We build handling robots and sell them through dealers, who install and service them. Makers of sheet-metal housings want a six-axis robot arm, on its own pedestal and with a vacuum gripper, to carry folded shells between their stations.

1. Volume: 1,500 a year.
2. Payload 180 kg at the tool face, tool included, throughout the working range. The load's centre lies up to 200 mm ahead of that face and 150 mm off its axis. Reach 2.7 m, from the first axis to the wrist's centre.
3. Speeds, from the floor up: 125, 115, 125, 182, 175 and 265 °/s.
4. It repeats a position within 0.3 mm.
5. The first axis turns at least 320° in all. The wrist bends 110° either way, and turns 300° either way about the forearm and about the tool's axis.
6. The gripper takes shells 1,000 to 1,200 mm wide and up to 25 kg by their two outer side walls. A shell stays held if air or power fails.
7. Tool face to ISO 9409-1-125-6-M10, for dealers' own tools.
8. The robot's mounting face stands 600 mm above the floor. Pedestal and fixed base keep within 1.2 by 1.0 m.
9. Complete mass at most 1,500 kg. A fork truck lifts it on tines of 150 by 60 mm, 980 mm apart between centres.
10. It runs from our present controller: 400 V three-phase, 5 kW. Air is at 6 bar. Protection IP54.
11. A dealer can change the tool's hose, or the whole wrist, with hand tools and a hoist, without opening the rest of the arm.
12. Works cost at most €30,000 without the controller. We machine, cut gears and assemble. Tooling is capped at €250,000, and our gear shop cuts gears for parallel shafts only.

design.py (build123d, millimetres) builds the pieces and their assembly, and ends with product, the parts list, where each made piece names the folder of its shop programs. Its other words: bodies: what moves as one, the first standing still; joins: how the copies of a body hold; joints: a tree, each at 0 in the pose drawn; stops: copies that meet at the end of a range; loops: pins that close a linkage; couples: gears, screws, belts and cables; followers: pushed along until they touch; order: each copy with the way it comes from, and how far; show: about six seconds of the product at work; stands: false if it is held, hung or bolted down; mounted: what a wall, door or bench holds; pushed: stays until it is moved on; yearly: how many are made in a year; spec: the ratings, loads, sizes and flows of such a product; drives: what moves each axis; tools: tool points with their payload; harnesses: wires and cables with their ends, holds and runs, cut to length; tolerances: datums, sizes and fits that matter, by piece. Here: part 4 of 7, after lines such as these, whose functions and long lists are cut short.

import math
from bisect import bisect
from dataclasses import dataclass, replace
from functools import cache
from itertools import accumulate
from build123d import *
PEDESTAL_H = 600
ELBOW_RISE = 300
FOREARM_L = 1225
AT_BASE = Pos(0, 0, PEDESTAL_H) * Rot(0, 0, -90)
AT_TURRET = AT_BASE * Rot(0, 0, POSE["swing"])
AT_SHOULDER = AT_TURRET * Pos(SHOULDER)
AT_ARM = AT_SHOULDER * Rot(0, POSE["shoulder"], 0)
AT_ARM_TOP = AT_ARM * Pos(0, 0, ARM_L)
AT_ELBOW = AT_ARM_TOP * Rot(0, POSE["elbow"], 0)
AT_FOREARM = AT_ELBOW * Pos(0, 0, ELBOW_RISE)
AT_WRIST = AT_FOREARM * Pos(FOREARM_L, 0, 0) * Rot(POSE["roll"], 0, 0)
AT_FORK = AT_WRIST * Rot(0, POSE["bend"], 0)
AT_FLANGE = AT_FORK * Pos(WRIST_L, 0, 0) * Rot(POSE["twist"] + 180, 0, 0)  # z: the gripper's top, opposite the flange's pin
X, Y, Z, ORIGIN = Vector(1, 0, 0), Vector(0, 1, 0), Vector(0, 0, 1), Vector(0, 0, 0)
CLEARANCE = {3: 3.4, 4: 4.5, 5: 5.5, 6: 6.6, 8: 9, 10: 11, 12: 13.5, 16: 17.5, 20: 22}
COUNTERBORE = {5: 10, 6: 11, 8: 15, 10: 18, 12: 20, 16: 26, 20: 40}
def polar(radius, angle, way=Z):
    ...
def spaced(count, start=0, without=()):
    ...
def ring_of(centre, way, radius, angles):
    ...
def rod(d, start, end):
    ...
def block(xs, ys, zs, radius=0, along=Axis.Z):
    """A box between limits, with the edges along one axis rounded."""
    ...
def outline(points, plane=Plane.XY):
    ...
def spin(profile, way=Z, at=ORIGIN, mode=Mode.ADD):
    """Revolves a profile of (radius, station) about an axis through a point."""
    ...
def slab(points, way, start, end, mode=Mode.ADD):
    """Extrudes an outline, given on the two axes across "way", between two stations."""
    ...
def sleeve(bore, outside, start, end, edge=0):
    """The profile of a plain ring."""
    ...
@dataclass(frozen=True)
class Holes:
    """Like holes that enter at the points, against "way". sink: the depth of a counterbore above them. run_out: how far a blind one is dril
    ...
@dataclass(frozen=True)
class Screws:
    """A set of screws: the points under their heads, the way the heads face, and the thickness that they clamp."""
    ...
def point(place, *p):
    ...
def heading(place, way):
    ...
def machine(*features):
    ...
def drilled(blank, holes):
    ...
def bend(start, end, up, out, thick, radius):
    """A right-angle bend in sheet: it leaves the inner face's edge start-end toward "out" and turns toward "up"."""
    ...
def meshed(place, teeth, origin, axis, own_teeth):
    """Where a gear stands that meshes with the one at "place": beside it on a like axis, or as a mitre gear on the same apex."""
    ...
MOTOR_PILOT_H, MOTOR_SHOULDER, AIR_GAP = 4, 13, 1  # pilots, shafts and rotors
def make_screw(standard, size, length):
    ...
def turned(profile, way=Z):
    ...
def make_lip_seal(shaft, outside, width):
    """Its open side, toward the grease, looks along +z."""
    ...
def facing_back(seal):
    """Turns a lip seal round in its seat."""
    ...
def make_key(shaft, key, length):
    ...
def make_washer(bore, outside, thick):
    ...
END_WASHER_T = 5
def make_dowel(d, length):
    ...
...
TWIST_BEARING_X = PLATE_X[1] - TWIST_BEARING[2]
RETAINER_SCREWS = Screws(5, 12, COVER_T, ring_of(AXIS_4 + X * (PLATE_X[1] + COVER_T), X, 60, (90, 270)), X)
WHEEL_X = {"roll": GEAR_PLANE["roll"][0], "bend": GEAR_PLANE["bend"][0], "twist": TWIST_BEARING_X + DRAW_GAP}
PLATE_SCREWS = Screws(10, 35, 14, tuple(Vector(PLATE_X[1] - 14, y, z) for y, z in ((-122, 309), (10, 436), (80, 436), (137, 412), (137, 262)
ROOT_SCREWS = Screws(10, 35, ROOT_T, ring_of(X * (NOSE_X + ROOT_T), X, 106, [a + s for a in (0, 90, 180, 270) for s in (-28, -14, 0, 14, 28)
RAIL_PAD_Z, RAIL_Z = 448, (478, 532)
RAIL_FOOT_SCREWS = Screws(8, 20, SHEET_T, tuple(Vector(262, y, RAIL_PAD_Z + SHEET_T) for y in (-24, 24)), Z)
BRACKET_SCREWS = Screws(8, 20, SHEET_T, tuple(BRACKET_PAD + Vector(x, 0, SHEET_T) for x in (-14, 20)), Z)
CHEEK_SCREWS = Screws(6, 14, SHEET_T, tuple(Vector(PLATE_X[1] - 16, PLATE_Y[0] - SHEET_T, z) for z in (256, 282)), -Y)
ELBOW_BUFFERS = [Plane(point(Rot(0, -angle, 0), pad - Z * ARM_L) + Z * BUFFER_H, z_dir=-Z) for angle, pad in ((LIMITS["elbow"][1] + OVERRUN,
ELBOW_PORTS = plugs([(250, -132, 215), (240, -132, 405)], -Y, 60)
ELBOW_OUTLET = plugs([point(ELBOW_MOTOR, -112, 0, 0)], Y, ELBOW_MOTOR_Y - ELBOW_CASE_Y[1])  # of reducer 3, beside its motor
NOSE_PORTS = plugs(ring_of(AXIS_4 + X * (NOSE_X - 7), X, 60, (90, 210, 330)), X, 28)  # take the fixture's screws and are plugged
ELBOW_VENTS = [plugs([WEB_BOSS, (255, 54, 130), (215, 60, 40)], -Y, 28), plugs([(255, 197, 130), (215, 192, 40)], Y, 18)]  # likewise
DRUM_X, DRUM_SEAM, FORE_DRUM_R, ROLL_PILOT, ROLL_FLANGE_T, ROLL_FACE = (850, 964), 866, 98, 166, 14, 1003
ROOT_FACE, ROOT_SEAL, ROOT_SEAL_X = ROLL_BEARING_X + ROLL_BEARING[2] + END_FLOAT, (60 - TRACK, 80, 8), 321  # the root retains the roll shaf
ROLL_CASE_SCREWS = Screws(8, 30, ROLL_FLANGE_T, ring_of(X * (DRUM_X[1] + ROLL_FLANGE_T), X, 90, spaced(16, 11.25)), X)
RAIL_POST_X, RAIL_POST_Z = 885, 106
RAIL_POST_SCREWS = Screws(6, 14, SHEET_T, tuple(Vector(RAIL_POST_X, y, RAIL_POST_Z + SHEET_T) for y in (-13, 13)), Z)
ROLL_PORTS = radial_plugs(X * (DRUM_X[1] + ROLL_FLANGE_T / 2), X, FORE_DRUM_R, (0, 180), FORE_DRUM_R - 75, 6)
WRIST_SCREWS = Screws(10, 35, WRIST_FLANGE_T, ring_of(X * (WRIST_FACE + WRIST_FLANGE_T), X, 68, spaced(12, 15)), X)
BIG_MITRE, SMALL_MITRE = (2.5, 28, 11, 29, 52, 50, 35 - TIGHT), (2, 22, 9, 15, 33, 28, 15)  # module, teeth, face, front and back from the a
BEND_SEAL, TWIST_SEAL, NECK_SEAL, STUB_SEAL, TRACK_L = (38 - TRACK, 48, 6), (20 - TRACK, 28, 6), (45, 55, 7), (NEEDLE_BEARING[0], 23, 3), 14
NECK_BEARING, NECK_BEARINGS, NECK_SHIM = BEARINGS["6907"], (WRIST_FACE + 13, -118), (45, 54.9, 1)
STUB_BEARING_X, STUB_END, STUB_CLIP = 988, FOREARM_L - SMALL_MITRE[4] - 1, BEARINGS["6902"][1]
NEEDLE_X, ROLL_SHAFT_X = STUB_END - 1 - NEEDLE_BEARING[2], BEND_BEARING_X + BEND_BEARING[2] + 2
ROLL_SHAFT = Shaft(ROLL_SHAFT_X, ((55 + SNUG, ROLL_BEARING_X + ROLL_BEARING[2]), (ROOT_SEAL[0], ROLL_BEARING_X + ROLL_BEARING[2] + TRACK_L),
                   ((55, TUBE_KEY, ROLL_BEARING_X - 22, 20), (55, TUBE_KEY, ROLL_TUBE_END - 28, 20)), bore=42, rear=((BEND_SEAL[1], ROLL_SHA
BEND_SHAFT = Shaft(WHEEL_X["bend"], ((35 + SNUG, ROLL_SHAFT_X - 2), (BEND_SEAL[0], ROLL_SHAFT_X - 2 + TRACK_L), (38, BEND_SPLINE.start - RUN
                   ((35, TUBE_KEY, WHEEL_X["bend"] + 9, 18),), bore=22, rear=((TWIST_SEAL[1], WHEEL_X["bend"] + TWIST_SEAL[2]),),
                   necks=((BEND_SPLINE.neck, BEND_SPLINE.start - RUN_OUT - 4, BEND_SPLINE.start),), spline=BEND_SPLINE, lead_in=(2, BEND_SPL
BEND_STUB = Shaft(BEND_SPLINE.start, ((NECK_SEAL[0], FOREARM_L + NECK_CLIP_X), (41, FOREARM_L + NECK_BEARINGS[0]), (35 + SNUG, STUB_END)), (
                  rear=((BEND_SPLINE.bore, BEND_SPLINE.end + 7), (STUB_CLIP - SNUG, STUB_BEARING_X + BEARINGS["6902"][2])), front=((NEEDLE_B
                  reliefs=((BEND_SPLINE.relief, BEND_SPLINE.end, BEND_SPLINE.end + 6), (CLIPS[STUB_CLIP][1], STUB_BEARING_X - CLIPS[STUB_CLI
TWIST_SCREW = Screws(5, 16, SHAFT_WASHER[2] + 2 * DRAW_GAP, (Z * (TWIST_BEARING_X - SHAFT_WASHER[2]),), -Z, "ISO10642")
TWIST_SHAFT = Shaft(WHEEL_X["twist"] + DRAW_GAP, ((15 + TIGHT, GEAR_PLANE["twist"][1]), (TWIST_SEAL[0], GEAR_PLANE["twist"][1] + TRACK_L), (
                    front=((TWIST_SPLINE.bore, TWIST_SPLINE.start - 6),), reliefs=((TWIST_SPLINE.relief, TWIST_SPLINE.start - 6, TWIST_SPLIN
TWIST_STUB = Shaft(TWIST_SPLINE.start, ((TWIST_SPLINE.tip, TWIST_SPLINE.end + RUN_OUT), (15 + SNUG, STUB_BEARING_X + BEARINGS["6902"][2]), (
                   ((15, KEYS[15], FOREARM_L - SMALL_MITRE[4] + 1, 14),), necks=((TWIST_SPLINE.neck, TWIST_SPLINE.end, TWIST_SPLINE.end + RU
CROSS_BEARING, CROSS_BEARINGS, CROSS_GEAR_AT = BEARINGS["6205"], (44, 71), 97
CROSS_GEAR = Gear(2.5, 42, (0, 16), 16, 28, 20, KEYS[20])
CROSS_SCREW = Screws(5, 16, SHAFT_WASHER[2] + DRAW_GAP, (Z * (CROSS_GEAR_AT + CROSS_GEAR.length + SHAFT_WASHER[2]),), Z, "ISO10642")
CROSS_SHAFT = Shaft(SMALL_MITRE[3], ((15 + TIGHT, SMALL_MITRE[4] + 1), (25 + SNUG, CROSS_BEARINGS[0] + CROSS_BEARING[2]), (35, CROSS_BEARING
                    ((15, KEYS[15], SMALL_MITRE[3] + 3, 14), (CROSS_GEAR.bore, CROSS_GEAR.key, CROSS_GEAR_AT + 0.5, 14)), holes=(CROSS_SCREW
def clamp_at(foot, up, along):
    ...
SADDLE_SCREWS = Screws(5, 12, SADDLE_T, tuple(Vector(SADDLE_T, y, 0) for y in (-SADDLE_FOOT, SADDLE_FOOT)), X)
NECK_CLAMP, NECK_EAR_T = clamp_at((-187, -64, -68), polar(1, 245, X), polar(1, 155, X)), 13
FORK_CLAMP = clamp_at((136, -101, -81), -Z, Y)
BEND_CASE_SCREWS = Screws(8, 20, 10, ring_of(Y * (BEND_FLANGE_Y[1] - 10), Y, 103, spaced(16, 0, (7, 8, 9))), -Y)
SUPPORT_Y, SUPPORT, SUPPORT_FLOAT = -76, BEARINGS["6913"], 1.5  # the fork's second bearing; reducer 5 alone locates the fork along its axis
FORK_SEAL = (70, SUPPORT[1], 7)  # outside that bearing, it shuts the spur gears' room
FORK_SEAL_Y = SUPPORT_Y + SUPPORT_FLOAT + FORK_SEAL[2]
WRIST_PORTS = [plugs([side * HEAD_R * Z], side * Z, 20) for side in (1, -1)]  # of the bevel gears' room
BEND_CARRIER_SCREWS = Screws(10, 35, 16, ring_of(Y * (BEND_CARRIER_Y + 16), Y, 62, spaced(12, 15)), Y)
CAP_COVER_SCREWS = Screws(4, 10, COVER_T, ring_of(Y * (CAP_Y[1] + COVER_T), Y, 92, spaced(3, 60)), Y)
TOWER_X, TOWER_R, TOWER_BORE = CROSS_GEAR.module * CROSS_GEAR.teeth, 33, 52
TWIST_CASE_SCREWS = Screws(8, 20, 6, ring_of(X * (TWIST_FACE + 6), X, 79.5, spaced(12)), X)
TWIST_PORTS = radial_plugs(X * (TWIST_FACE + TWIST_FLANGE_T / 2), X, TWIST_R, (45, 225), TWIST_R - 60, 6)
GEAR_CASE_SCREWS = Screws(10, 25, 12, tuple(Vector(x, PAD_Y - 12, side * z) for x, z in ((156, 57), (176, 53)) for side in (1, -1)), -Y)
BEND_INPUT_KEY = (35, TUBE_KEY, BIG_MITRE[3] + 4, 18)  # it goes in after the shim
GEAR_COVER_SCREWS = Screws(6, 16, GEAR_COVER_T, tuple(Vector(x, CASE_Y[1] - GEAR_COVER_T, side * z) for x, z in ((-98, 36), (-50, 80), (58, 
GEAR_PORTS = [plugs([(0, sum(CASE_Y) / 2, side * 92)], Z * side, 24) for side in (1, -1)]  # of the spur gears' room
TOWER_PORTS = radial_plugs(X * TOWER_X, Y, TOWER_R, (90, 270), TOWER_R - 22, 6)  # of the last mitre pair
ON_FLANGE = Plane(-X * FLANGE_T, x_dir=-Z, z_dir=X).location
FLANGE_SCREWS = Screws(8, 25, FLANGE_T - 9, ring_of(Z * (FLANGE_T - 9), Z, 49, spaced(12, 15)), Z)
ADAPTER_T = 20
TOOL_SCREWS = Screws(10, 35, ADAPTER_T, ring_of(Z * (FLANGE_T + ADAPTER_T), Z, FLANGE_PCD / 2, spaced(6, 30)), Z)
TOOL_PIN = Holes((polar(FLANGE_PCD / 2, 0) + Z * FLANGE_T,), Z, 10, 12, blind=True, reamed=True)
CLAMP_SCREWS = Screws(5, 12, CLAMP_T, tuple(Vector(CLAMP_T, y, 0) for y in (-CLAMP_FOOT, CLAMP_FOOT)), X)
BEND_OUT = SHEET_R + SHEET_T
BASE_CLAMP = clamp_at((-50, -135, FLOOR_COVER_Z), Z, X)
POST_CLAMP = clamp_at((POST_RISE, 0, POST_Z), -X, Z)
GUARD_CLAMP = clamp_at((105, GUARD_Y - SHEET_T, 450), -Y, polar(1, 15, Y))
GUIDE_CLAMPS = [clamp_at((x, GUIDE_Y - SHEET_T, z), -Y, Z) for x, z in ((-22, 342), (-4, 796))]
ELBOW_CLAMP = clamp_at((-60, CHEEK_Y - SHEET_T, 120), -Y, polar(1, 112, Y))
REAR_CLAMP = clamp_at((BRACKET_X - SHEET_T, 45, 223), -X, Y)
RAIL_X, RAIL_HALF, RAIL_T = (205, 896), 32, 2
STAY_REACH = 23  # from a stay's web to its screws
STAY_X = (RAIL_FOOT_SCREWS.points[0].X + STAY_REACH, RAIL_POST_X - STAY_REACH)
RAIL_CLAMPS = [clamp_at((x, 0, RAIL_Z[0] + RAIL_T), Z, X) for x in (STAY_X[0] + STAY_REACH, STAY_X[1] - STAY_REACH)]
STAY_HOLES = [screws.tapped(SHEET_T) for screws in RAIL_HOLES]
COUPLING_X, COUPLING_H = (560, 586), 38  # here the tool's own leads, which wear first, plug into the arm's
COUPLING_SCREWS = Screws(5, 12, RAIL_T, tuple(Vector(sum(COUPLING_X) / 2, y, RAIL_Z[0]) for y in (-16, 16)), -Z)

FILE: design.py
def make_tool_coupling():
    floor = RAIL_Z[0] + RAIL_T
    with BuildPart() as coupling:
        add(block(COUPLING_X, (-26, 26), (floor, floor + COUPLING_H), 3))
        machine(COUPLING_SCREWS.tapped())
    return coupling.part


def rail_stay(x, floor, half, way, holes):
    """A Z that stands on a pad and carries the rail; its top flange points along "way"."""
    top = RAIL_Z[0]
    with BuildPart() as stay:
        add(block((x - SHEET_T / 2, x + SHEET_T / 2), (-half, half), (floor + BEND_OUT, top - BEND_OUT)))
        for sense, level, out in ((-way, floor, -Z), (way, top, Z)):
            edge, start = x + sense * SHEET_T / 2, level - out.Z * BEND_OUT
            bend((edge, -half, start), (edge, half, start), X * sense, out, SHEET_T, SHEET_R)
            slab([(edge + sense * SHEET_R, -half), (x + sense * (STAY_REACH + 12), -half, 6), (x + sense * (STAY_REACH + 12), half, 6), (edge + sense * SHEET_R, half)], Z, *sorted((level, level - out.Z * SHEET_T)))
        machine(*holes)
    return stay.part


def make_rear_stay(): return rail_stay(STAY_X[0], RAIL_PAD_Z, 38, 1, [RAIL_FOOT_SCREWS.clear(), STAY_HOLES[0]])
def make_front_stay(): return rail_stay(STAY_X[1], ELBOW_RISE + RAIL_POST_Z, 28, -1, [RAIL_POST_SCREWS.moved(Pos(AXIS_4)).clear(), STAY_HOLES[1]])


# ---------------------------------------------------------------- connector panel
PANEL_X = PANEL_BACK - PANEL_T
SOCKET_HOLE, SOCKET_AT = (112, 36), {"power": Vector(PANEL_X, -105, 80), "signal": Vector(PANEL_X, 105, 80)}  # heavy-duty size 24B
SOCKET_SCREWS = Screws(4, 10, 5, tuple(Vector(-5, y, z) for y in (-65, 65) for z in (-16, 16)), -X)
AIR_AT, AIR_D, EARTH_AT = Vector(PANEL_X, 0, 80), 16, Vector(PANEL_BACK, -150, 160)
BOARD_SIZE, BOARD_T, BOARD_HOLES, STANDOFF_L = (130, 70), 1.6, [(x, y) for x in (-60, 60) for y in (-30, 30)], 10
ON_BOARD = Plane((PANEL_X + STANDOFF_L, 95, 168), x_dir=Y, z_dir=X).location
ENCODER_PLUGS, SIGNAL_PLUG, BATTERY_PLUG = [(19 * k - 47.5, 19) for k in range(6)], (0, -22), (44, -22)
# FG: each encoder cable's screen, by its drain wire; the board bonds it to the panel through its four screws, and passes it on to the controller's cable
ENCODER_NETS = [("+5V", "GND", "BAT", "FG", f"D{n}+", f"D{n}-") for n in range(1, 7)]
SIGNAL_NETS = ("5V_IN", "5V_IN", *(net for nets in ENCODER_NETS for net in nets[4:]), "GND", "FG")
BOARD_SCREWS = Screws(3, 8, BOARD_T, tuple(Vector(x, y, BOARD_T) for x, y in BOARD_HOLES), Z)
BATTERY_AT = Vector(PANEL_BACK, -50, 170)
BATTERY_SCREWS = Screws(4, 6, 2, tuple(BATTERY_AT + Vector(2, y, 0) for y in (-36, 36)), X)
EARTH_SCREW = Screws(5, 6, 1, (EARTH_AT + X,), X)  # its grip is the ring terminal
PANEL_HOLES = [*(SOCKET_SCREWS.moved(Pos(at)).tapped(PANEL_T) for at in SOCKET_AT.values()), BATTERY_SCREWS.tapped(PANEL_T), EARTH_SCREW.tapped(PANEL_T),
               Holes(tuple(point(ON_BOARD, x, y, -STANDOFF_L) for x, y in BOARD_HOLES), -X, 4.2, PANEL_T)]


def make_connector_panel():
    with BuildPart() as panel:
        add(block((PANEL_X, PANEL_BACK), (-PANEL_Y, PANEL_Y), PANEL_Z, 8, Axis.X))
        add([Pos(at) * block((0, PANEL_T), (-SOCKET_HOLE[0] / 2, SOCKET_HOLE[0] / 2), (-SOCKET_HOLE[1] / 2, SOCKET_HOLE[1] / 2), 2, Axis.X) for at in SOCKET_AT.values()], mode=Mode.SUBTRACT)
        machine(PANEL_SCREWS.clear(), Holes((AIR_AT,), -X, AIR_D + 0.5, PANEL_T), *PANEL_HOLES)
    return panel.part


def make_panel_gasket():
    levels = (PANEL_BACK, PANEL_BACK + GASKET_T)
    with BuildPart() as gasket:
        add(block(levels, (-PANEL_Y, PANEL_Y), PANEL_Z, 8, Axis.X))
        add(block(levels, *PANEL_OPENING, 15, Axis.X), mode=Mode.SUBTRACT)
        machine(replace(PANEL_SCREWS, grip=PANEL_T + GASKET_T).clear())
    return gasket.part


def make_panel_socket():
    with BuildPart() as socket:
        add([block((-5, 0), (-70, 70), (-22, 22), 4, Axis.X), block((-29, -5), (-60, 60), (-21, 21), 5, Axis.X), block((0, 18), (-54, 54), (-17, 17), 3, Axis.X)])
        add(block((-29, -14), (-55, 55), (-17, 17), 3, Axis.X), mode=Mode.SUBTRACT)
        machine(SOCKET_SCREWS.clear())
    return socket.part


def make_air_union():
    return turned([(4, -22), (7.5, -22), (7.5, -6), (10.5, -6), (10.5, 0), (AIR_D / 2, 0), (AIR_D / 2, 12), (7, 12), (7, 22), (4, 22)], X)


def make_air_union_nut():
    with BuildPart() as nut:
        slab([tuple(polar(11, a))[:2] for a in spaced(6)], X, PANEL_T, PANEL_T + 6)
        add(rod(AIR_D, ORIGIN, X * 12), mode=Mode.SUBTRACT)
    return nut.part


def make_battery_board():
    with BuildPart() as board:
        with BuildSketch():
            RectangleRounded(*BOARD_SIZE, 3)
            with Locations(*BOARD_HOLES):
                Circle(1.6, mode=Mode.SUBTRACT)
        extrude(amount=BOARD_T)
    return board.part


def make_standoff():
    return turned(sleeve(3, 4.2, 0, STANDOFF_L))


def make_battery_pack():
    with BuildPart() as pack:
        add([block((0, 18), (-26, 26), (-29, 29), 6), block((0, 2), (-42, 42), (-8, 8), 4, Axis.X)])
        machine(BATTERY_SCREWS.moved(Pos(-BATTERY_AT)).clear())
    return pack.part


# ================================================================ gripper (x from the flange face)
ADAPTER_Y, FRAME_Z, FRAME_Y, BAR, POST = (-305, 115), 200, (-700, 640), (40, 30), (60, 20)
BAR_Z, BAR_FRONT = FRAME_Z - BAR[1] / 2, ADAPTER_T + BAR[0]
UPRIGHT_Y, UPRIGHT_W, UPRIGHT_T, UPRIGHT_Z = (-645, 385), 170, 15, (-405, 322)
# Four guided slides close the arms on the two side walls of a folded sheet-metal shell, 985 to 1235 wide, and three cups in one plane take each wall.
# A cup holds 400 N at -0.8 bar, and 200 in shear. A panel of 25 kg whose centre lies up to 250 off the cups' line puts 59 N on the worst: a factor of 3.4.
SLIDE_X, SLIDE_W, SLIDE_H, SLIDE_L, SLIDE_Z = BAR_FRONT + UPRIGHT_T, 70, 80, 170, (282, -318)
SLIDE_STROKE, SLIDE_SPAN, SLIDE_PLATE, SLIDE_AT = 125, 370, 20, (15, 60)  # the span between the end plates; how far the near and the far carriages stand off the middle
SLIDE_BORE, SLIDE_PISTON = 40, 20
SLIDE_LOCK = (44, 34)  # each slide stops where its position sensor says, and a spring locks its rod there with 750 N, also without air
SLIDE_RODS = [(16, Vector(SLIDE_X + 27, 0, 0)), *((20, Vector(SLIDE_X + 51, 0, side * 26)) for side in (1, -1))]
COVER_Y, COVER_H, COVER_W, COVER_WALL = (-285, UPRIGHT_W / 2), 100, 40, 5  # a rectangular tube behind each lower slide
FINGER_T, CUP_X, CUP_Z, TIP, HANGER_L = 20, 355, -30, 60, 190
FINGER_BACK = -SLIDE_SPAN / 2 - SLIDE_PLATE
FINGER_FACE = FINGER_BACK - FINGER_T
# A bridge joins each arm to a second plate. The near arms carry their cups, and their plates guide the wall from inside; at the far end the plates carry the cups
BRIDGE_X, BRIDGE_H, BRIDGE_L = (152, 192), 60, (100, 200)
GUIDE_PLATE_END, GUIDE_PLATE_DROP = 350, 122
CUP_FACES = [(FINGER_BACK, Y), (FINGER_BACK + BRIDGE_L[1], -Y)]  # near and far: the face that the cups stand on, and the way they look
ADAPTER_SCREWS = Screws(8, 30, 11, tuple(Vector(9, y, side * BAR_Z) for y in (-275, -180, -85, 10, 85) for side in (1, -1)), -X)
POST_BOLTS = Screws(8, 35, POST[1], tuple(Vector(x, POST[1], side * BAR_Z) for x in (30, 50) for side in (1, -1)), Y)
UPRIGHT_SCREWS = Screws(8, 35, UPRIGHT_T, tuple(Vector(SLIDE_X, y, side * BAR_Z) for y in (-20, 40) for side in (1, -1)), X)
SLIDE_SCREWS = Screws(8, 30, UPRIGHT_T, tuple(Vector(BAR_FRONT, y, z) for y in (-65, 65) for z in (-28, 28)), -X)
COVER_SCREWS = Screws(8, 35, UPRIGHT_T + COVER_WALL, tuple(p - X * COVER_WALL for p in SLIDE_SCREWS.points), -X)
FINGER_SCREWS = Screws(8, 35, FINGER_T, tuple(Vector(SLIDE_X + x, FINGER_FACE, z) for x, z in ((15, -24), (15, 24), (61, 0))), -Y)
BRIDGE_SCREWS = Screws(8, 35, FINGER_T, tuple(Vector(sum(BRIDGE_X) / 2 + x, -FINGER_T, z) for x in (-11, 11) for z in (-19, 19)), -Y)
BRIDGE_ENDS = [(Pos(0, FINGER_BACK, 0), Pos(0, FINGER_BACK + length, 0) * Rot(180, 0, 0)) for length in BRIDGE_L]
# A hanger has its origin on its top face, by which it is screwed under the tip of its arm or plate
HANGER_SCREWS = Screws(8, 80, TIP, tuple(Vector(x, 0, TIP) for x in (-19, 19)), Z)
HANGER_PLACES = [Plane(Vector(CUP_X, y, CUP_Z - TIP / 2) - looks * FINGER_T / 2, x_dir=looks.cross(Z), z_dir=Z).location for y, looks in CUP_FACES]
FINGER_CUPS, HANGER_CUP = [Plane((CUP_X, y, CUP_Z), z_dir=looks) for y, looks in CUP_FACES], Plane((0, FINGER_T / 2, TIP / 2 - HANGER_L), z_dir=Y)
ARM_TIE, TIE_Z = (226, 18), {"upper": 120, "lower": -130}  # a hole under the arm's top edge and two pairs in each upright take the hoses' ties
TIP_HOLES = [[Holes((cup.origin,), cup.z_dir, 12, FINGER_T, thread=True), HANGER_SCREWS.moved(hanger).clear(), Holes((Vector(ARM_TIE[0], cup.origin.Y, ARM_TIE[1]),), cup.z_dir, 8, FINGER_T)] for cup, hanger in zip(FINGER_CUPS, HANGER_PLACES)]
# The near lower arm carries a vacuum switch, and on it a branch that feeds both its cups; all arms have the holes for it
SWITCH_AT, SWITCH_SIZE, SWITCH_FOOT, BRANCH_RISE, BRANCH_REACH = Vector(237, FINGER_FACE, -4), 30, 3, 22, 108
SWITCH_SCREWS = Screws(4, 10, SWITCH_FOOT, tuple(Vector(x, -SWITCH_FOOT, -24) for x in (-8, 8)), -Y)
SWITCH_PORT, SWITCH_SOCKET = Holes((Vector(0, -17, SWITCH_SIZE / 2),), Z, 5, 7, thread=True, blind=True), Vector(-SWITCH_SIZE / 2, -17, 4)
BRANCH_INLET, BRANCH_OUTLETS = Vector(-BRANCH_REACH, 0, BRANCH_RISE + 20), [Vector(26, 0, BRANCH_RISE + z) for z in (-7, 7)]
FINGER_HOLES = [FINGER_SCREWS.clear(), BRIDGE_SCREWS.moved(BRIDGE_ENDS[0][0]).clear(), *TIP_HOLES[0], SWITCH_SCREWS.moved(Pos(SWITCH_AT)).tapped()]
CUP_PLATE_HOLES = [BRIDGE_SCREWS.moved(BRIDGE_ENDS[1][1]).clear(), *TIP_HOLES[1]]
GUIDE_PLATE_HOLES = [BRIDGE_SCREWS.moved(BRIDGE_ENDS[0][1]).clear(), Holes(ring_of((290, FINGER_BACK + BRIDGE_L[0], -62), Y, 24, spaced(4)), -Y, 6, FINGER_T, thread=True)]  # the ring of four takes a pad
BRIDGE_HOLES = [[BRIDGE_SCREWS.moved(place).tapped() for place in ends] for ends in BRIDGE_ENDS]
HANGER_HOLES = [Holes((HANGER_CUP.origin,), Y, 12, FINGER_T, thread=True), HANGER_SCREWS.tapped()]
# Two sensors, tilted out past the near upright's edge, see the flanged edge of the shell; under each stands the filter of a near cup's hose
SENSOR_PLACES, FILTER_PLACES = ([Pos(SLIDE_X, -UPRIGHT_W / 2, z - drop) for z in (128, -24)] for drop in (0, 76))
SENSOR_FOOT, SENSOR_TILT = 4, Rot(-24, 0, 0)
SENSOR_SCREWS = Screws(4, 12, SENSOR_FOOT, tuple(Vector(SENSOR_FOOT, y, -4) for y in (10, 26)), X)
SENSOR_SOCKET, FILTER_OUTLET, FILTER_INLET = Vector(-4, -42, -30), Vector(16, -54, 11), Vector(18, 8, 14)
DUCT_Y, DUCT_H, DUCT_WALL = (-314, 135), 25, 2
DUCT_SCREWS = Screws(4, 10, DUCT_WALL, tuple(Vector(ADAPTER_T + 8, y, FRAME_Z + DUCT_WALL) for y in (-230, 50)), Z)
VALVE_AT, VALVE_PLATE_Y, VALVE_PLATE_Z = Vector(ADAPTER_T, -500, -30), (-697, -400), (3 - FRAME_Z, 4)
VALVE_BOX_X, VALVE_BOX_Y, VALVE_BOX_TOP, VALVE_BOX_T = -88, (FRAME_Y[0] - POST[1], -562), -42, 3
VALVE_BOX_SCREWS = Screws(5, 12, VALVE_BOX_T, tuple(Vector(ADAPTER_T + 12, y, -FRAME_Z - VALVE_BOX_T) for y in (-580, -650)), -Z)
VALVE_PLATE_SCREWS = Screws(6, 16, SHEET_T, tuple(Vector(ADAPTER_T - SHEET_T, y, -BAR_Z) for y in (-625, -520, -430)), -X)

VALVE_FOOT, VALVE_Y, VALVE_HALF, INPUT_Y = 7, (-130, 76), 32, (-192, -148)
VALVE_SCREWS = Screws(5, 12, VALVE_FOOT, tuple(VALVE_AT + Vector(-SHEET_T - VALVE_FOOT, y, z) for y, z in ((VALVE_Y[0] - 9, 20), (VALVE_Y[1] + 9, -20))), -X)
VALVE_HOLES = [VALVE_SCREWS.tapped(SHEET_T)]
BAR_HOLES = [replace(h, points=tuple(Vector(p.X, p.Y, 0) for p in h.points if p.Z < 0)) for h in (
    ADAPTER_SCREWS.tapped(), VALVE_PLATE_SCREWS.tapped(), *(UPRIGHT_SCREWS.moved(Pos(0, y, 0)).tapped() for y in UPRIGHT_Y),
    POST_BOLTS.moved(Pos(0, FRAME_Y[1], 0)).tapped(), POST_BOLTS.moved(Pos(0, FRAME_Y[0], 0) * Rot(180, 0, 0)).tapped())] + [DUCT_SCREWS.moved(Pos(0, 0, -BAR_Z)).tapped(), VALVE_BOX_SCREWS.moved(Pos(0, 0, BAR_Z)).tapped()]
PLATE_CLAMPS = [clamp_at((0, y, z), -X, polar(-1, -tilt, X)) for y, z, tilt in ((92, 85, 35), (0, 122, 0), (-285, 122, 0))]
ADAPTER_HOLES = [ADAPTER_SCREWS.clear(sink=9), TOOL_SCREWS.moved(ON_FLANGE).clear(), replace(TOOL_PIN, points=tuple(p + Z * ADAPTER_T for p in TOOL_PIN.points), depth=ADAPTER_T, blind=False).moved(ON_FLANGE),
                 *(SADDLE_SCREWS.moved(place).tapped() for place in PLATE_CLAMPS),
                 *(Holes(tuple(Vector(0, y, side * z) for y in ys for side in (1, -1)), -X, d, ADAPTER_T, thread=True) for d, ys, z in ((8, (-183, -208), 52), (6, (-259, -295), 34)))]  # for accessories
UPRIGHT_HOLES = [UPRIGHT_SCREWS.clear(), *(SLIDE_SCREWS.moved(Pos(0, 0, z)).clear() for z in SLIDE_Z), Holes(tuple(Vector(SLIDE_X, y, z) for y in (-8, 8) for z in TIE_Z.values()), X, 6, UPRIGHT_T),
                 Holes(tuple(Vector(SLIDE_X, y, z) for y in (-65, 0, 65) for z in (-250, -385)), X, 8, UPRIGHT_T), *(SENSOR_SCREWS.moved(place).tapped(UPRIGHT_T) for place in (*SENSOR_PLACES, *FILTER_PLACES))]
COVER_HOLES = [Holes(tuple(p - X * COVER_W for p in SLIDE_SCREWS.points), -X, COUNTERBORE[8], COVER_WALL), Holes(SLIDE_SCREWS.points, X, CLEARANCE[8], COVER_WALL),  # the screws pass through the outer wall
               Holes(tuple(Vector(BAR_FRONT - COVER_W, y, 0) for y in (-130, -190, -255)), -X, 4, COVER_WALL)]


def make_adapter_plate(): return drilled(block((0, ADAPTER_T), ADAPTER_Y, (-FRAME_Z, FRAME_Z), 4, Axis.X), ADAPTER_HOLES)
def make_frame_bar(): return drilled(block((ADAPTER_T, BAR_FRONT), FRAME_Y, (-BAR[1] / 2, BAR[1] / 2)), BAR_HOLES)
def make_frame_post(): return drilled(block((BAR_FRONT - POST[0], BAR_FRONT), (0, POST[1]), (-FRAME_Z, FRAME_Z)), [POST_BOLTS.clear()])
def make_upright(): return drilled(block((BAR_FRONT, SLIDE_X), (-UPRIGHT_W / 2, UPRIGHT_W / 2), UPRIGHT_Z, 4, Axis.X), UPRIGHT_HOLES)
def bridge(k): return drilled(block(BRIDGE_X, (FINGER_BACK, FINGER_BACK + BRIDGE_L[k]), (-BRIDGE_H / 2, BRIDGE_H / 2)), BRIDGE_HOLES[k])
def make_short_bridge(): return bridge(0)
def make_long_bridge(): return bridge(1)
def make_cup_hanger(): return drilled(block((-TIP / 2, TIP / 2), (-FINGER_T / 2, FINGER_T / 2), (-HANGER_L, 0)), HANGER_HOLES)


def make_slide_cover():
    with BuildPart() as cover:
        for wall, mode in ((0, Mode.ADD), (COVER_WALL, Mode.SUBTRACT)):
            add(block((BAR_FRONT - COVER_W + wall, BAR_FRONT - wall), COVER_Y, (wall - COVER_H / 2, COVER_H / 2 - wall)), mode=mode)
        machine(*COVER_HOLES)
    return cover.part


def along_slide(d, at, length):
    return rod(d, at - Y * length / 2, at + Y * length / 2)


def make_slide_body():
    with BuildPart() as slide:
        add(block((SLIDE_X, SLIDE_X + SLIDE_W), (-SLIDE_L / 2, SLIDE_L / 2), (-SLIDE_H / 2, SLIDE_H / 2), 2, Axis.Y))
        add(along_slide(SLIDE_LOCK[0], SLIDE_RODS[0][1] - Y * (SLIDE_L + SLIDE_LOCK[1]) / 2, SLIDE_LOCK[1]))
        add([along_slide(SLIDE_BORE + 0.1, SLIDE_RODS[0][1], SLIDE_STROKE + SLIDE_PISTON), *(along_slide(d + 0.06, at, SLIDE_SPAN) for d, at in SLIDE_RODS)], mode=Mode.SUBTRACT)
        machine(SLIDE_SCREWS.tapped())
    return slide.part


def make_slide_carriage():
    """The piston, its rod, two guide rods and the end plates."""
    with BuildPart() as carriage:
        add([block((SLIDE_X + 2, SLIDE_X + SLIDE_W + 2), (side * SLIDE_SPAN / 2, -side * FINGER_BACK), (2 - SLIDE_H / 2, SLIDE_H / 2 - 2), 2, Axis.Y) for side in (1, -1)])
        add([along_slide(SLIDE_BORE, SLIDE_RODS[0][1], SLIDE_PISTON), *(along_slide(d, at, SLIDE_SPAN) for d, at in SLIDE_RODS)])
        machine(FINGER_SCREWS.tapped(SLIDE_PLATE))
    return carriage.part


def arm_outline(start):
    tip, low, high = CUP_X + TIP / 2, CUP_Z - TIP / 2, CUP_Z + TIP / 2
    return [(start, -36, 3), (200, -36, 20), (tip - 70, low, 20), (tip, low), (tip, high, 4), (tip - 70, high, 20), (200, 36, 20), (start, 36, 3)]


def make_cup_arm():
    with BuildPart() as arm:
        slab(arm_outline(SLIDE_X + 2), Y, FINGER_FACE, FINGER_BACK)
        machine(*FINGER_HOLES)
    return arm.part


def make_cup_plate():
    with BuildPart() as plate:
        slab(arm_outline(BRIDGE_X[0]), Y, FINGER_BACK + BRIDGE_L[1], FINGER_BACK + BRIDGE_L[1] + FINGER_T)
        machine(*CUP_PLATE_HOLES)
    return plate.part


def make_guide_plate():
    face, top = FINGER_BACK + BRIDGE_L[0], BRIDGE_H / 2
    with BuildPart() as plate:
        slab([(BRIDGE_X[0], top, 3), (200, top, 20), (GUIDE_PLATE_END, 0, 15), (GUIDE_PLATE_END, -GUIDE_PLATE_DROP, 15), (BRIDGE_X[0], -GUIDE_PLATE_DROP, 3)], Y, face, face + FINGER_T)
        machine(*GUIDE_PLATE_HOLES)
    return plate.part


def sensor_foot():
    add(block((0, SENSOR_FOOT), (-16, 34), (-14, 6), 4, Axis.X))
    machine(SENSOR_SCREWS.clear())


def make_part_sensor():
    """A wedge-shaped head with its lens in front and its socket below, on the clamp by which it is aimed."""
    with BuildPart() as sensor:
        head = Solid.extrude(outline([(-9, -14, 2), (-9, 14, 2), (-42, 14, 4), (-52, 0, 4), (-52, -14, 3)], Plane.YZ.offset(-14)), X * 26)
        add(SENSOR_TILT * head.fillet(1.5, head.edges().filter_by(Plane.YZ)).fuse(rod(15, SENSOR_SOCKET, SENSOR_SOCKET + Z * 18), rod(16, (11, -28, 0), (15, -28, 0))))
        add([block((-10, 10), (-24, -2), (-42, -4), 3), rod(10, (-14, -13, -30), (14, -13, -30))])
        sensor_foot()
    return sensor.part


def make_vacuum_filter():
    with BuildPart() as vacuum_filter:
        add(SENSOR_TILT * block((-4, 26), (-40, -10), (-20, 20), 2, Axis.X).fuse(rod(12, FILTER_OUTLET, FILTER_OUTLET + Y * 16), rod(22, (-9, -25, -4), (-3, -25, -4))))
        add(rod(12, FILTER_INLET, FILTER_INLET - Y * 20))
        sensor_foot()
    return vacuum_filter.part


def make_vacuum_switch():
    half = SWITCH_SIZE / 2
    with BuildPart() as switch:
        add([block((-half, half), (-SWITCH_SIZE, 0), (-half, half), 2, Axis.Y), block((-half, half), (-SWITCH_FOOT, 0), (-31, 1 - half), 3, Axis.Y)])
        add(block((-11, 11), (-SWITCH_SIZE, 1 - SWITCH_SIZE), (-3, 11), 1, Axis.Y), mode=Mode.SUBTRACT)  # display
        add([rod(4, (x, -SWITCH_SIZE, -9), (x, -SWITCH_SIZE - 1, -9)) for x in (-8, 0, 8)])
        machine(SWITCH_SCREWS.clear(), SWITCH_PORT)
    return switch.part


def make_branch_fitting():
    """z out of the port that it screws into."""
    elbow, hub = Vector(-BRANCH_REACH, 0, BRANCH_RISE), Z * BRANCH_RISE
    with BuildPart() as branch:
        spin([(1, -5), (SWITCH_PORT.d / 2, -5, -0.4), (SWITCH_PORT.d / 2, 0), (5, 0), (5, 10), (1, 10)])
        add([block((-14, 12), (-8, 8), (BRANCH_RISE - 14, BRANCH_RISE + 14), 3, Axis.X), Pos(elbow) * block((-8, 8), (-8, 8), (-8, 8), 3, Axis.Y)])
        add([rod(8, elbow, hub), rod(12, elbow, elbow + X * 26), rod(12, hub - X * 32, hub), rod(12, elbow, BRANCH_INLET), *(rod(12, p - X * 16, p) for p in BRANCH_OUTLETS)])
    return branch.part


def make_hose_duct():
    top = FRAME_Z + DUCT_H
    with BuildPart() as duct:
        add(block((ADAPTER_T, BAR_FRONT), DUCT_Y, (FRAME_Z, top)))
        add(block((ADAPTER_T + DUCT_WALL, BAR_FRONT - DUCT_WALL), DUCT_Y, (FRAME_Z + DUCT_WALL, top)), mode=Mode.SUBTRACT)
        add([block((ADAPTER_T, BAR_FRONT), (y, y + 5), (top - 12, top)) for y in range(DUCT_Y[0] + 12, DUCT_Y[1] - 10, 20)], mode=Mode.SUBTRACT)
        machine(DUCT_SCREWS.clear())
    return duct.part


def make_vacuum_cup():
    """A flat cup on a hollow M12 stem; z out of the face that it screws into."""
    return turned([(3, -11), (6, -11, -0.6), (6, 0), (10, 0), (10, 24), (22, 24, 2), (22, 32), (33, 34, 3), (33, 44), (46, 58), (45, 60), (33, 54), (3, 52)])


FITTING_H, FITTING_STUD = 18, 8
BEHIND_CUP = Plane(-Z * FINGER_T, z_dir=-Z).location


def make_hose_fitting():
    """A straight push-in fitting for 6 mm hose."""
    with BuildPart() as fitting:
        spin([(2, -FITTING_STUD), (6, -FITTING_STUD, -0.6), (6, 0), (6, FITTING_H, 1), (3, FITTING_H), (3, 4), (2, 4)])
        with BuildSketch():
            RegularPolygon(7.5, 6, major_radius=False)
            Circle(5, mode=Mode.SUBTRACT)
        extrude(amount=8)
    return fitting.part


def make_valve_plate(): return drilled(block((ADAPTER_T - SHEET_T, ADAPTER_T), VALVE_PLATE_Y, VALVE_PLATE_Z, 6, Axis.X), [VALVE_PLATE_SCREWS.clear(), *VALVE_HOLES])


def make_valve_guard():
    """A box round the valves' end: its face, an end wall that runs to the frame's post, and a floor that is screwed under the bar."""
    t, (y0, y1), top = VALVE_BOX_T, VALVE_BOX_Y, VALVE_BOX_TOP
    x, edge, low, relief = VALVE_BOX_X + t, y0 + 2 * t, t - FRAME_Z, 3
    with BuildPart() as guard:
        slab([(edge, low + relief), (edge + relief, low + relief), (edge + relief, low), (y1, low), (y1, top, 3), (edge, top)], X, VALVE_BOX_X, x)
        bend((x, edge, low + relief), (x, edge, top), X, -Y, t, t)
        slab([(x + t, low + relief), (x + 2 * t, low + relief), (x + 3 * t, 1 - FRAME_Z), (-1, 1 - FRAME_Z, 2), (-1, top, 2), (x + t, top)], Y, y0, y0 + t)
        bend((x, edge + relief, low), (x, y1, low), X, -Z, t, t)
        slab([(x + t, edge + relief), (x + 2 * t, edge + relief), (x + 4 * t, y0), (BAR_FRONT - 14, y0, 4), (BAR_FRONT - 14, y1, 4), (x + t, y1)], Z, -FRAME_Z - t, -FRAME_Z)
        machine(VALVE_BOX_SCREWS.clear())
    return guard.part


def make_valve_terminal():
    """The manifold with its ten slices, the end block with the silencers, and the head that takes the sensors' leads."""
    heights = (-VALVE_HALF, VALVE_HALF)
    with BuildPart() as valves:
        add([block((-VALVE_FOOT, 0), (INPUT_Y[0], VALVE_Y[1] + 18), heights, 4, Axis.X), block((-34, -VALVE_FOOT), VALVE_Y, heights, 2, Axis.X), block((-52, -VALVE_FOOT), INPUT_Y, heights, 8)])
        add([block((-64, -30), (VALVE_Y[1] - 22, VALVE_Y[1]), heights, 2, Axis.X), *(rod(18, (-46, VALVE_Y[1], z), (-46, VALVE_Y[1] + 14, z)) for z in (-4, 18))])
        with Locations((-52, -34, 0)), GridLocations(0, 17, 1, 10):
            Box(36, 15, 58)
        machine(VALVE_SCREWS.moved(Pos(X * SHEET_T - VALVE_AT)).clear())
    return valves.part


# ================================================================ where the drive trains and the balancer stand
def on_axis(frame, at, way, tooth):
    return frame * Plane(at, x_dir=tooth, z_dir=way).location


def beside(place, teeth, frame, at, own_teeth):
    """The place of a spur gear at a point of a frame, in mesh with the one at "place", its axis the same way up."""
    return meshed(place, teeth, point(frame, at), heading(place, Z), own_teeth)


FLIP = Rot(180, 0, 0)
AT_SWING_WHEEL = AT_TURRET * Pos(0, 0, SWING_WHEEL_Z)
AT_SWING_ROTOR = beside(AT_SWING_WHEEL, SWING_TEETH[1], AT_TURRET, SWING_MOTOR.position, SWING_TEETH[0]) * FLIP
MAIN_STATORS = [AT_TURRET * SWING_MOTOR, AT_SHOULDER * SHOULDER_MOTOR, AT_ELBOW * ELBOW_MOTOR]
MAIN_ROTORS = [AT_SWING_ROTOR, *MAIN_STATORS[1:]]
ON_SHAFT = Pos(0, 0, MOTOR_SHOULDER)

# The long shafts lie with z forward from the elbow axis; mitre gears have z away from their apex
AT_ROLL_SHAFT = on_axis(AT_FOREARM, ORIGIN, X, Z)
AT_WRIST_SHAFTS = on_axis(AT_WRIST, -X * FOREARM_L, X, Y)
AT_SHAFT_MITRE = on_axis(AT_WRIST, ORIGIN, -X, Y)
AT_BEND_INPUT = meshed(AT_SHAFT_MITRE, BIG_MITRE[1], AT_WRIST.position, heading(AT_WRIST, Y), BIG_MITRE[1])
AT_CROSS_SHAFT = meshed(AT_SHAFT_MITRE, SMALL_MITRE[1], AT_WRIST.position, heading(AT_WRIST, -Y), SMALL_MITRE[1])
AT_TOWER_SHAFT = beside(AT_CROSS_SHAFT, CROSS_GEAR.teeth, AT_FORK, X * TOWER_X, CROSS_GEAR.teeth)
AT_TWIST_INPUT = meshed(AT_TOWER_SHAFT, SMALL_MITRE[1], AT_TOWER_SHAFT.position, heading(AT_FORK, X), SMALL_MITRE[1])
CROSS_SHAFTS = [AT_CROSS_SHAFT, AT_TOWER_SHAFT]
LONG_SHAFTS = {"roll": AT_ROLL_SHAFT, "bend": AT_WRIST_SHAFTS, "twist": AT_WRIST_SHAFTS}
WRIST_STATORS = [AT_ELBOW * place for place in WRIST_MOTORS.values()]
WRIST_ROTORS = {k: beside(LONG_SHAFTS[k] * Pos(0, 0, PLATE_X[0]), WRIST_TEETH[k][1], AT_ELBOW, place.position, WRIST_TEETH[k][0]) for k, place in WRIST_MOTORS.items()}

FOOT_AT, HEAD_AT = point(AT_TURRET, BALANCER_FOOT + Y * BALANCER_Y), point(AT_ARM, UPPER_PIN + Y * (BALANCER_Y - BOSS_Y))
BALANCER_WAY, ARM_AXIS = (HEAD_AT - FOOT_AT).normalized(), heading(AT_TURRET, Y)
EYES = [Plane(at, x_dir=ARM_AXIS.cross(way), z_dir=way).location for at, way in ((FOOT_AT, BALANCER_WAY), (HEAD_AT, -BALANCER_WAY))]
PINS = [on_axis(AT_TURRET, LOWER_PIN, -Y, X), on_axis(AT_ARM, UPPER_PIN, -Y, X)]

CLAMPS = [AT_BASE * BASE_CLAMP, AT_TURRET * POST_CLAMP, AT_TURRET * GUARD_CLAMP, *(AT_ARM * place for place in GUIDE_CLAMPS), AT_ELBOW * ELBOW_CLAMP]
SADDLES = [*(AT_ELBOW * place for place in RAIL_CLAMPS), AT_ELBOW * REAR_CLAMP, AT_WRIST * NECK_CLAMP, AT_FORK * FORK_CLAMP, *(AT_FLANGE * place for place in PLATE_CLAMPS)]
LEGS = [(x, side * LEG_Y) for x in LEG_X for side in (1, -1)]
GUSSETS = [on_axis(AT_BASE, Vector(x, y, PED_UNDER - 12) + out * (TUBE + GUSSET_T) / 2 - run * (TUBE / 2 - 14), run.cross(Z), run)
           for x, y in LEGS for out, run in ((X * math.copysign(1, x), -Y * math.copysign(1, y)), (Y * math.copysign(1, y), -X * math.copysign(1, x)))]
SLIDES = [AT_FLANGE * Pos(0, y, z) for z in SLIDE_Z for y in UPRIGHT_Y]  # upper near, upper far, lower near, lower far
FINGERS = [place * Pos(0, y, 0) for place, y in zip(SLIDES, 2 * SLIDE_AT)]
SLIDE_COVERS = [SLIDES[2], SLIDES[3] * FLIP]
HANGERS = [finger * place for finger, place in zip(FINGERS[2:], HANGER_PLACES)]
CUPS = [*(place * cup.location for place, cup in zip(FINGERS, 2 * FINGER_CUPS)), *(place * HANGER_CUP.location for place in HANGERS)]
CUP_PORTS = [place * BEHIND_CUP for place in CUPS]
BUFFERS = [*(AT_TURRET * seat.location for seat in SHOULDER_STOPS), AT_ELBOW * ELBOW_BUFFERS[0].location, *(AT_BASE * seat.location for seat in DOG_BUFFERS), AT_ELBOW * ELBOW_BUFFERS[1].location]
FRAME_POSTS = [AT_FLANGE * Pos(0, FRAME_Y[1], 0), AT_FLANGE * Pos(0, FRAME_Y[0], 0) * FLIP]
UPRIGHTS = [AT_FLANGE * Pos(0, y, 0) for y in UPRIGHT_Y]
SENSORS, FILTERS = ([UPRIGHTS[0] * place for place in places] for places in (SENSOR_PLACES, FILTER_PLACES))
AT_SWITCH = FINGERS[2] * Pos(SWITCH_AT)
AT_BRANCH = AT_SWITCH * Pos(SWITCH_PORT.points[0])
# name: size, and where it stands, with its open side toward the grease
SEALS = {
    "Root seal": (ROOT_SEAL, AT_ROLL_SHAFT * Pos(0, 0, ROOT_SEAL_X) * facing_back(ROOT_SEAL)),
    "Bend seal": (BEND_SEAL, AT_ROLL_SHAFT * Pos(0, 0, ROLL_SHAFT_X) * facing_back(BEND_SEAL)),
    "Twist seal": (TWIST_SEAL, AT_WRIST_SHAFTS * Pos(0, 0, WHEEL_X["bend"]) * facing_back(TWIST_SEAL)),
    "Neck seal": (NECK_SEAL, AT_WRIST_SHAFTS * Pos(0, 0, ROLL_FACE + 1)),
    "Stub seal": (STUB_SEAL, AT_WRIST_SHAFTS * Pos(0, 0, BEND_STUB.front[1][1])),
    "Fork seal": (FORK_SEAL, on_axis(AT_FORK, Y * FORK_SEAL_Y, -Y, X)),
}


def end_screw(length, station, standard="ISO10642"):
    """The screw that draws a pinion onto its motor's shaft."""
    return Screws(8, length, 0, (Z * (MOTOR_SHOULDER + station),), Z, standard)


# name: the set, and the frames that it stands in
SCREWS = {
    "Base bolt": (BASE_BOLTS, [AT_BASE]),
    "Lid screw": (LID_SCREWS, [AT_BASE]),
    "Panel screw": (PANEL_SCREWS, [AT_BASE]),
    "Floor screw": (FLOOR_SCREWS, [AT_BASE]),
    "Socket screw": (SOCKET_SCREWS, [AT_BASE * Pos(at) for at in SOCKET_AT.values()]),
    "Board screw": (BOARD_SCREWS, [AT_BASE * ON_BOARD]),
    "Battery screw": (BATTERY_SCREWS, [AT_BASE]),
    "Earth screw": (EARTH_SCREW, [AT_BASE]),
    "Base earth screw": (BASE_EARTH_SCREW, [AT_BASE]),
    "Swing case screw": (SWING_CASE_SCREWS, [AT_BASE]),
    "Swing carrier screw": (SWING_CARRIER_SCREWS, [AT_TURRET]),
    "Swing wheel screw": (SWING_WHEEL_SCREWS, [AT_TURRET]),
    "Swing pinion screw": (end_screw(70, SWING_PINION.length + END_WASHER_T), [AT_SWING_ROTOR]),
    "Input gear screw": (end_screw(50, INPUT_L - MOTOR_SHOULDER, "ISO4762"), MAIN_ROTORS[1:]),
    "Main motor screw": (MAIN_MOTOR_SCREWS, MAIN_STATORS),
    "Fork bolt": (FORK_BOLTS, [AT_TURRET * place for place in FORK_PLACES]),
    "Guard screw": (GUARD_SCREWS, [AT_TURRET]),
    "Post screw": (POST_SCREWS, [AT_TURRET]),
    "Shoulder carrier screw": (SHOULDER_CARRIER_SCREWS, [AT_SHOULDER]),
    "Shoulder case screw": (SHOULDER_CASE_SCREWS, [AT_ARM]),
    "Arm cover screw": (ARM_COVER_SCREWS, [AT_ARM]),

    "Guide screw": (GUIDE_SCREWS, [AT_ARM]),
    "Pin screw": (pin_screw(ORIGIN), [AT_TURRET * Pos(LOWER_PIN), AT_ARM * Pos(UPPER_PIN)]),
    "Eye screw": (EYE_SCREWS, EYES),
    "Eye cap screw": (CAP_SCREWS, EYES),
    "Clamp screw": (CLAMP_SCREWS, CLAMPS),
    "Elbow carrier screw": (ELBOW_CARRIER_SCREWS, [AT_ARM_TOP]),
    "Elbow case screw": (ELBOW_CASE_SCREWS, [AT_ELBOW]),
    "Plate screw": (PLATE_SCREWS, [AT_ELBOW]),
    "Retainer screw": (RETAINER_SCREWS, [AT_ELBOW]),
    "Twist shaft screw": (TWIST_SCREW, [AT_WRIST_SHAFTS]),
    "Wrist motor screw": (WRIST_MOTOR_SCREWS, WRIST_STATORS),
    "Roll pinion screw": (end_screw(90, PINIONS["roll"].keyed[1] + END_WASHER_T), [WRIST_ROTORS["roll"]]),
    "Bend pinion screw": (end_screw(50, PINIONS["bend"].length + END_WASHER_T), [WRIST_ROTORS["bend"]]),
    "Twist pinion screw": (end_screw(30, PINIONS["twist"].length + END_WASHER_T), [WRIST_ROTORS["twist"]]),
    "Bracket screw": (BRACKET_SCREWS, [AT_ELBOW]),
    "Cheek screw": (CHEEK_SCREWS, [AT_ELBOW]),
    "Rear stay screw": (RAIL_FOOT_SCREWS, [AT_ELBOW]),
    "Front stay screw": (RAIL_POST_SCREWS, [AT_FOREARM]),
    "Coupling screw": (COUPLING_SCREWS, [AT_ELBOW]),
    "Conduit clamp screw": (SADDLE_SCREWS, SADDLES),
    "Forearm screw": (ROOT_SCREWS, [AT_FOREARM]),
    "Roll case screw": (ROLL_CASE_SCREWS, [AT_FOREARM]),
    "Wrist screw": (WRIST_SCREWS, [AT_WRIST]),
    "Bend case screw": (BEND_CASE_SCREWS, [AT_WRIST]),
    "Bend carrier screw": (BEND_CARRIER_SCREWS, [AT_FORK]),
    "Cap cover screw": (CAP_COVER_SCREWS, [AT_FORK]),
    "Gear case screw": (GEAR_CASE_SCREWS, [AT_FORK]),
    "Cross gear screw": (CROSS_SCREW, CROSS_SHAFTS),
    "Gear cover screw": (GEAR_COVER_SCREWS, [AT_FORK]),
    "Twist case screw": (TWIST_CASE_SCREWS, [AT_FORK]),
    "Flange screw": (FLANGE_SCREWS, [AT_FLANGE * ON_FLANGE]),
    "Tool screw": (TOOL_SCREWS, [AT_FLANGE * ON_FLANGE]),
    "Adapter screw": (ADAPTER_SCREWS, [AT_FLANGE]),
    "Frame post screw": (POST_BOLTS, FRAME_POSTS),
    "Upright screw": (UPRIGHT_SCREWS, UPRIGHTS),
    "Slide screw": (SLIDE_SCREWS, SLIDES[:2]),
    "Slide cover screw": (COVER_SCREWS, SLIDE_COVERS),
    "Cup arm screw": (FINGER_SCREWS, FINGERS),
    "Bridge screw": (BRIDGE_SCREWS, [finger * place for finger, ends in zip(FINGERS, 2 * BRIDGE_ENDS) for place in ends]),
    "Sensor screw": (SENSOR_SCREWS, [*SENSORS, *FILTERS]),
    "Switch screw": (SWITCH_SCREWS, [AT_SWITCH]),
    "Hanger screw": (HANGER_SCREWS, HANGERS),
    "Duct screw": (DUCT_SCREWS, [AT_FLANGE]),
    "Valve plate screw": (VALVE_PLATE_SCREWS, [AT_FLANGE]),
    "Valve guard screw": (VALVE_BOX_SCREWS, [AT_FLANGE]),
    "Valve screw": (VALVE_SCREWS, [AT_FLANGE]),
}
# name: type, and where each stands
ROLLING = {
    "Pinion bearing": ("6910", [AT_SWING_ROTOR * ON_SHAFT * Pos(0, 0, PINION_BEARING_AT)]),
    "Eye bearing": ("22209", [place * Pos(0, 0, PIN_OUT - EYE_BEARING[2]) for place in PINS]),
    "Roll shaft bearing": ("6011", [AT_ROLL_SHAFT * Pos(0, 0, ROLL_BEARING_X)]),
    "Bend shaft bearing": ("16007", [AT_WRIST_SHAFTS * Pos(0, 0, BEND_BEARING_X)]),
    "Neck bearing": ("6907", [AT_WRIST_SHAFTS * Pos(0, 0, FOREARM_L + x) for x in NECK_BEARINGS]),
    "Twist wheel bearing": ("6905", [AT_WRIST_SHAFTS * Pos(0, 0, TWIST_BEARING_X)]),
    "Stub bearing": ("6902", [AT_WRIST_SHAFTS * Pos(0, 0, STUB_BEARING_X)]),
    "Cross shaft bearing": ("6205", [place * Pos(0, 0, z) for place in CROSS_SHAFTS for z in CROSS_BEARINGS]),
    "Fork bearing": ("6913", [on_axis(AT_WRIST, Y * SUPPORT_Y, -Y, X)]),
}
KEYED = {"Roll key": (ROLL_SHAFT.keys, [AT_ROLL_SHAFT]), "Bend key": (BEND_SHAFT.keys, [AT_WRIST_SHAFTS]), "Twist key": (TWIST_SHAFT.keys, [AT_WRIST_SHAFTS]), "Bend stub key": (BEND_STUB.keys, [AT_WRIST_SHAFTS]),
         "Twist stub key": (TWIST_STUB.keys, [AT_WRIST_SHAFTS]), "Cross key": (CROSS_SHAFT.keys[:1], CROSS_SHAFTS), "Cross gear key": (CROSS_SHAFT.keys[1:], CROSS_SHAFTS),
         "Bend input key": ((BEND_INPUT_KEY,), [AT_BEND_INPUT])}
# Each grease room has an inlet and an outlet, except the balancer's eyes, which have one port each
CAP_PORTS = [CAP_PORT.moved(eye * ON_CAP) for eye in EYES]
PORTS = [(frame, ports) for frame, sets in (
    (AT_BASE, SWING_PORTS), (AT_TURRET, (TURRET_PORTS, SHOULDER_OUTLET)), (AT_ARM, (ARM_PORTS, ELBOW_END_PORT)), (AT_ELBOW, (ELBOW_PORTS, ELBOW_OUTLET, NOSE_PORTS, *ELBOW_VENTS)), (AT_FOREARM, ROLL_PORTS),
    (AT_WRIST, WRIST_PORTS), (AT_FORK, (*GEAR_PORTS, *TOWER_PORTS, *TWIST_PORTS)), (Location(), CAP_PORTS)) for ports in sets]
PLUGS = {10: "Grease plug", 6: "Small plug"}


def plugs_of(size):
    plug = make_grease_plug(size)
    return [frame * Plane(at, z_dir=ports.way).location * plug for frame, ports in PORTS if ports.d == size for at in ports.points]


def fitted(name):
    screws, frames = SCREWS[name]
    return [frame * place * make_screw(screws.standard, screws.size, screws.length) for frame in frames for place in screws.places()]


def rings(name, make):
    kind, places = ROLLING[name]
    return [place * make(kind) for place in places]


def keys(name):
    seats, places = KEYED[name]
    return [place * Pos(0, 0, at) * make_key(d, key, length) for place in places for d, key, at, length in seats]


def sealing(name):
    size, place = SEALS[name]
    return place * make_lip_seal(*size)


def at_each(places, piece, shift=Location()):
    return [place * shift * piece for place in places]


if __name__ == "__main__":
    assembly = Compound(children=[
        *at_each([AT_BASE * Pos(x, y, -PEDESTAL_H) for x, y in LEGS], make_pedestal_foot()),  # Pedestal foot
        *at_each([AT_BASE * Pos(x, y, FOOT_T - PEDESTAL_H) for x, y in LEGS], make_pedestal_leg()),  # Pedestal leg
        *at_each([on_axis(AT_BASE, (LEG_X[0] + TUBE / 2, y, PED_UNDER - RAIL_H / 2), X, Y) for y in (LEG_Y, -LEG_Y)], make_pedestal_side_rail()),  # Pedestal side rail
        *at_each([on_axis(AT_BASE, (x, TUBE / 2 - LEG_Y, PED_UNDER - RAIL_H / 2), Y, X) for x in LEG_X], make_pedestal_cross_rail()),  # Pedestal cross rail
        *at_each(GUSSETS, make_pedestal_gusset()),  # Pedestal gusset
        AT_BASE * make_pedestal_top(),  # Pedestal top-1
        *at_each([AT_BASE * Pos(p - Z * BASE_DOWEL[1] / 2) for p in BASE_DOWELS], make_dowel(*BASE_DOWEL)),  # Base dowel
        AT_BASE * make_base(),  # Base-1
        *at_each([AT_BASE * Pos(p) for p in BASE_BOLT_SEATS.points], make_washer(*BASE_WASHER)),  # Base washer
        AT_BASE * DOG_PLACES[1] * make_swing_dog(),  # Swing dog-1
        on_axis(AT_BASE, DOG_PIN_HOLE.points[0], -X, Y) * make_dowel(*DOG_PIN),  # Dog pin-1
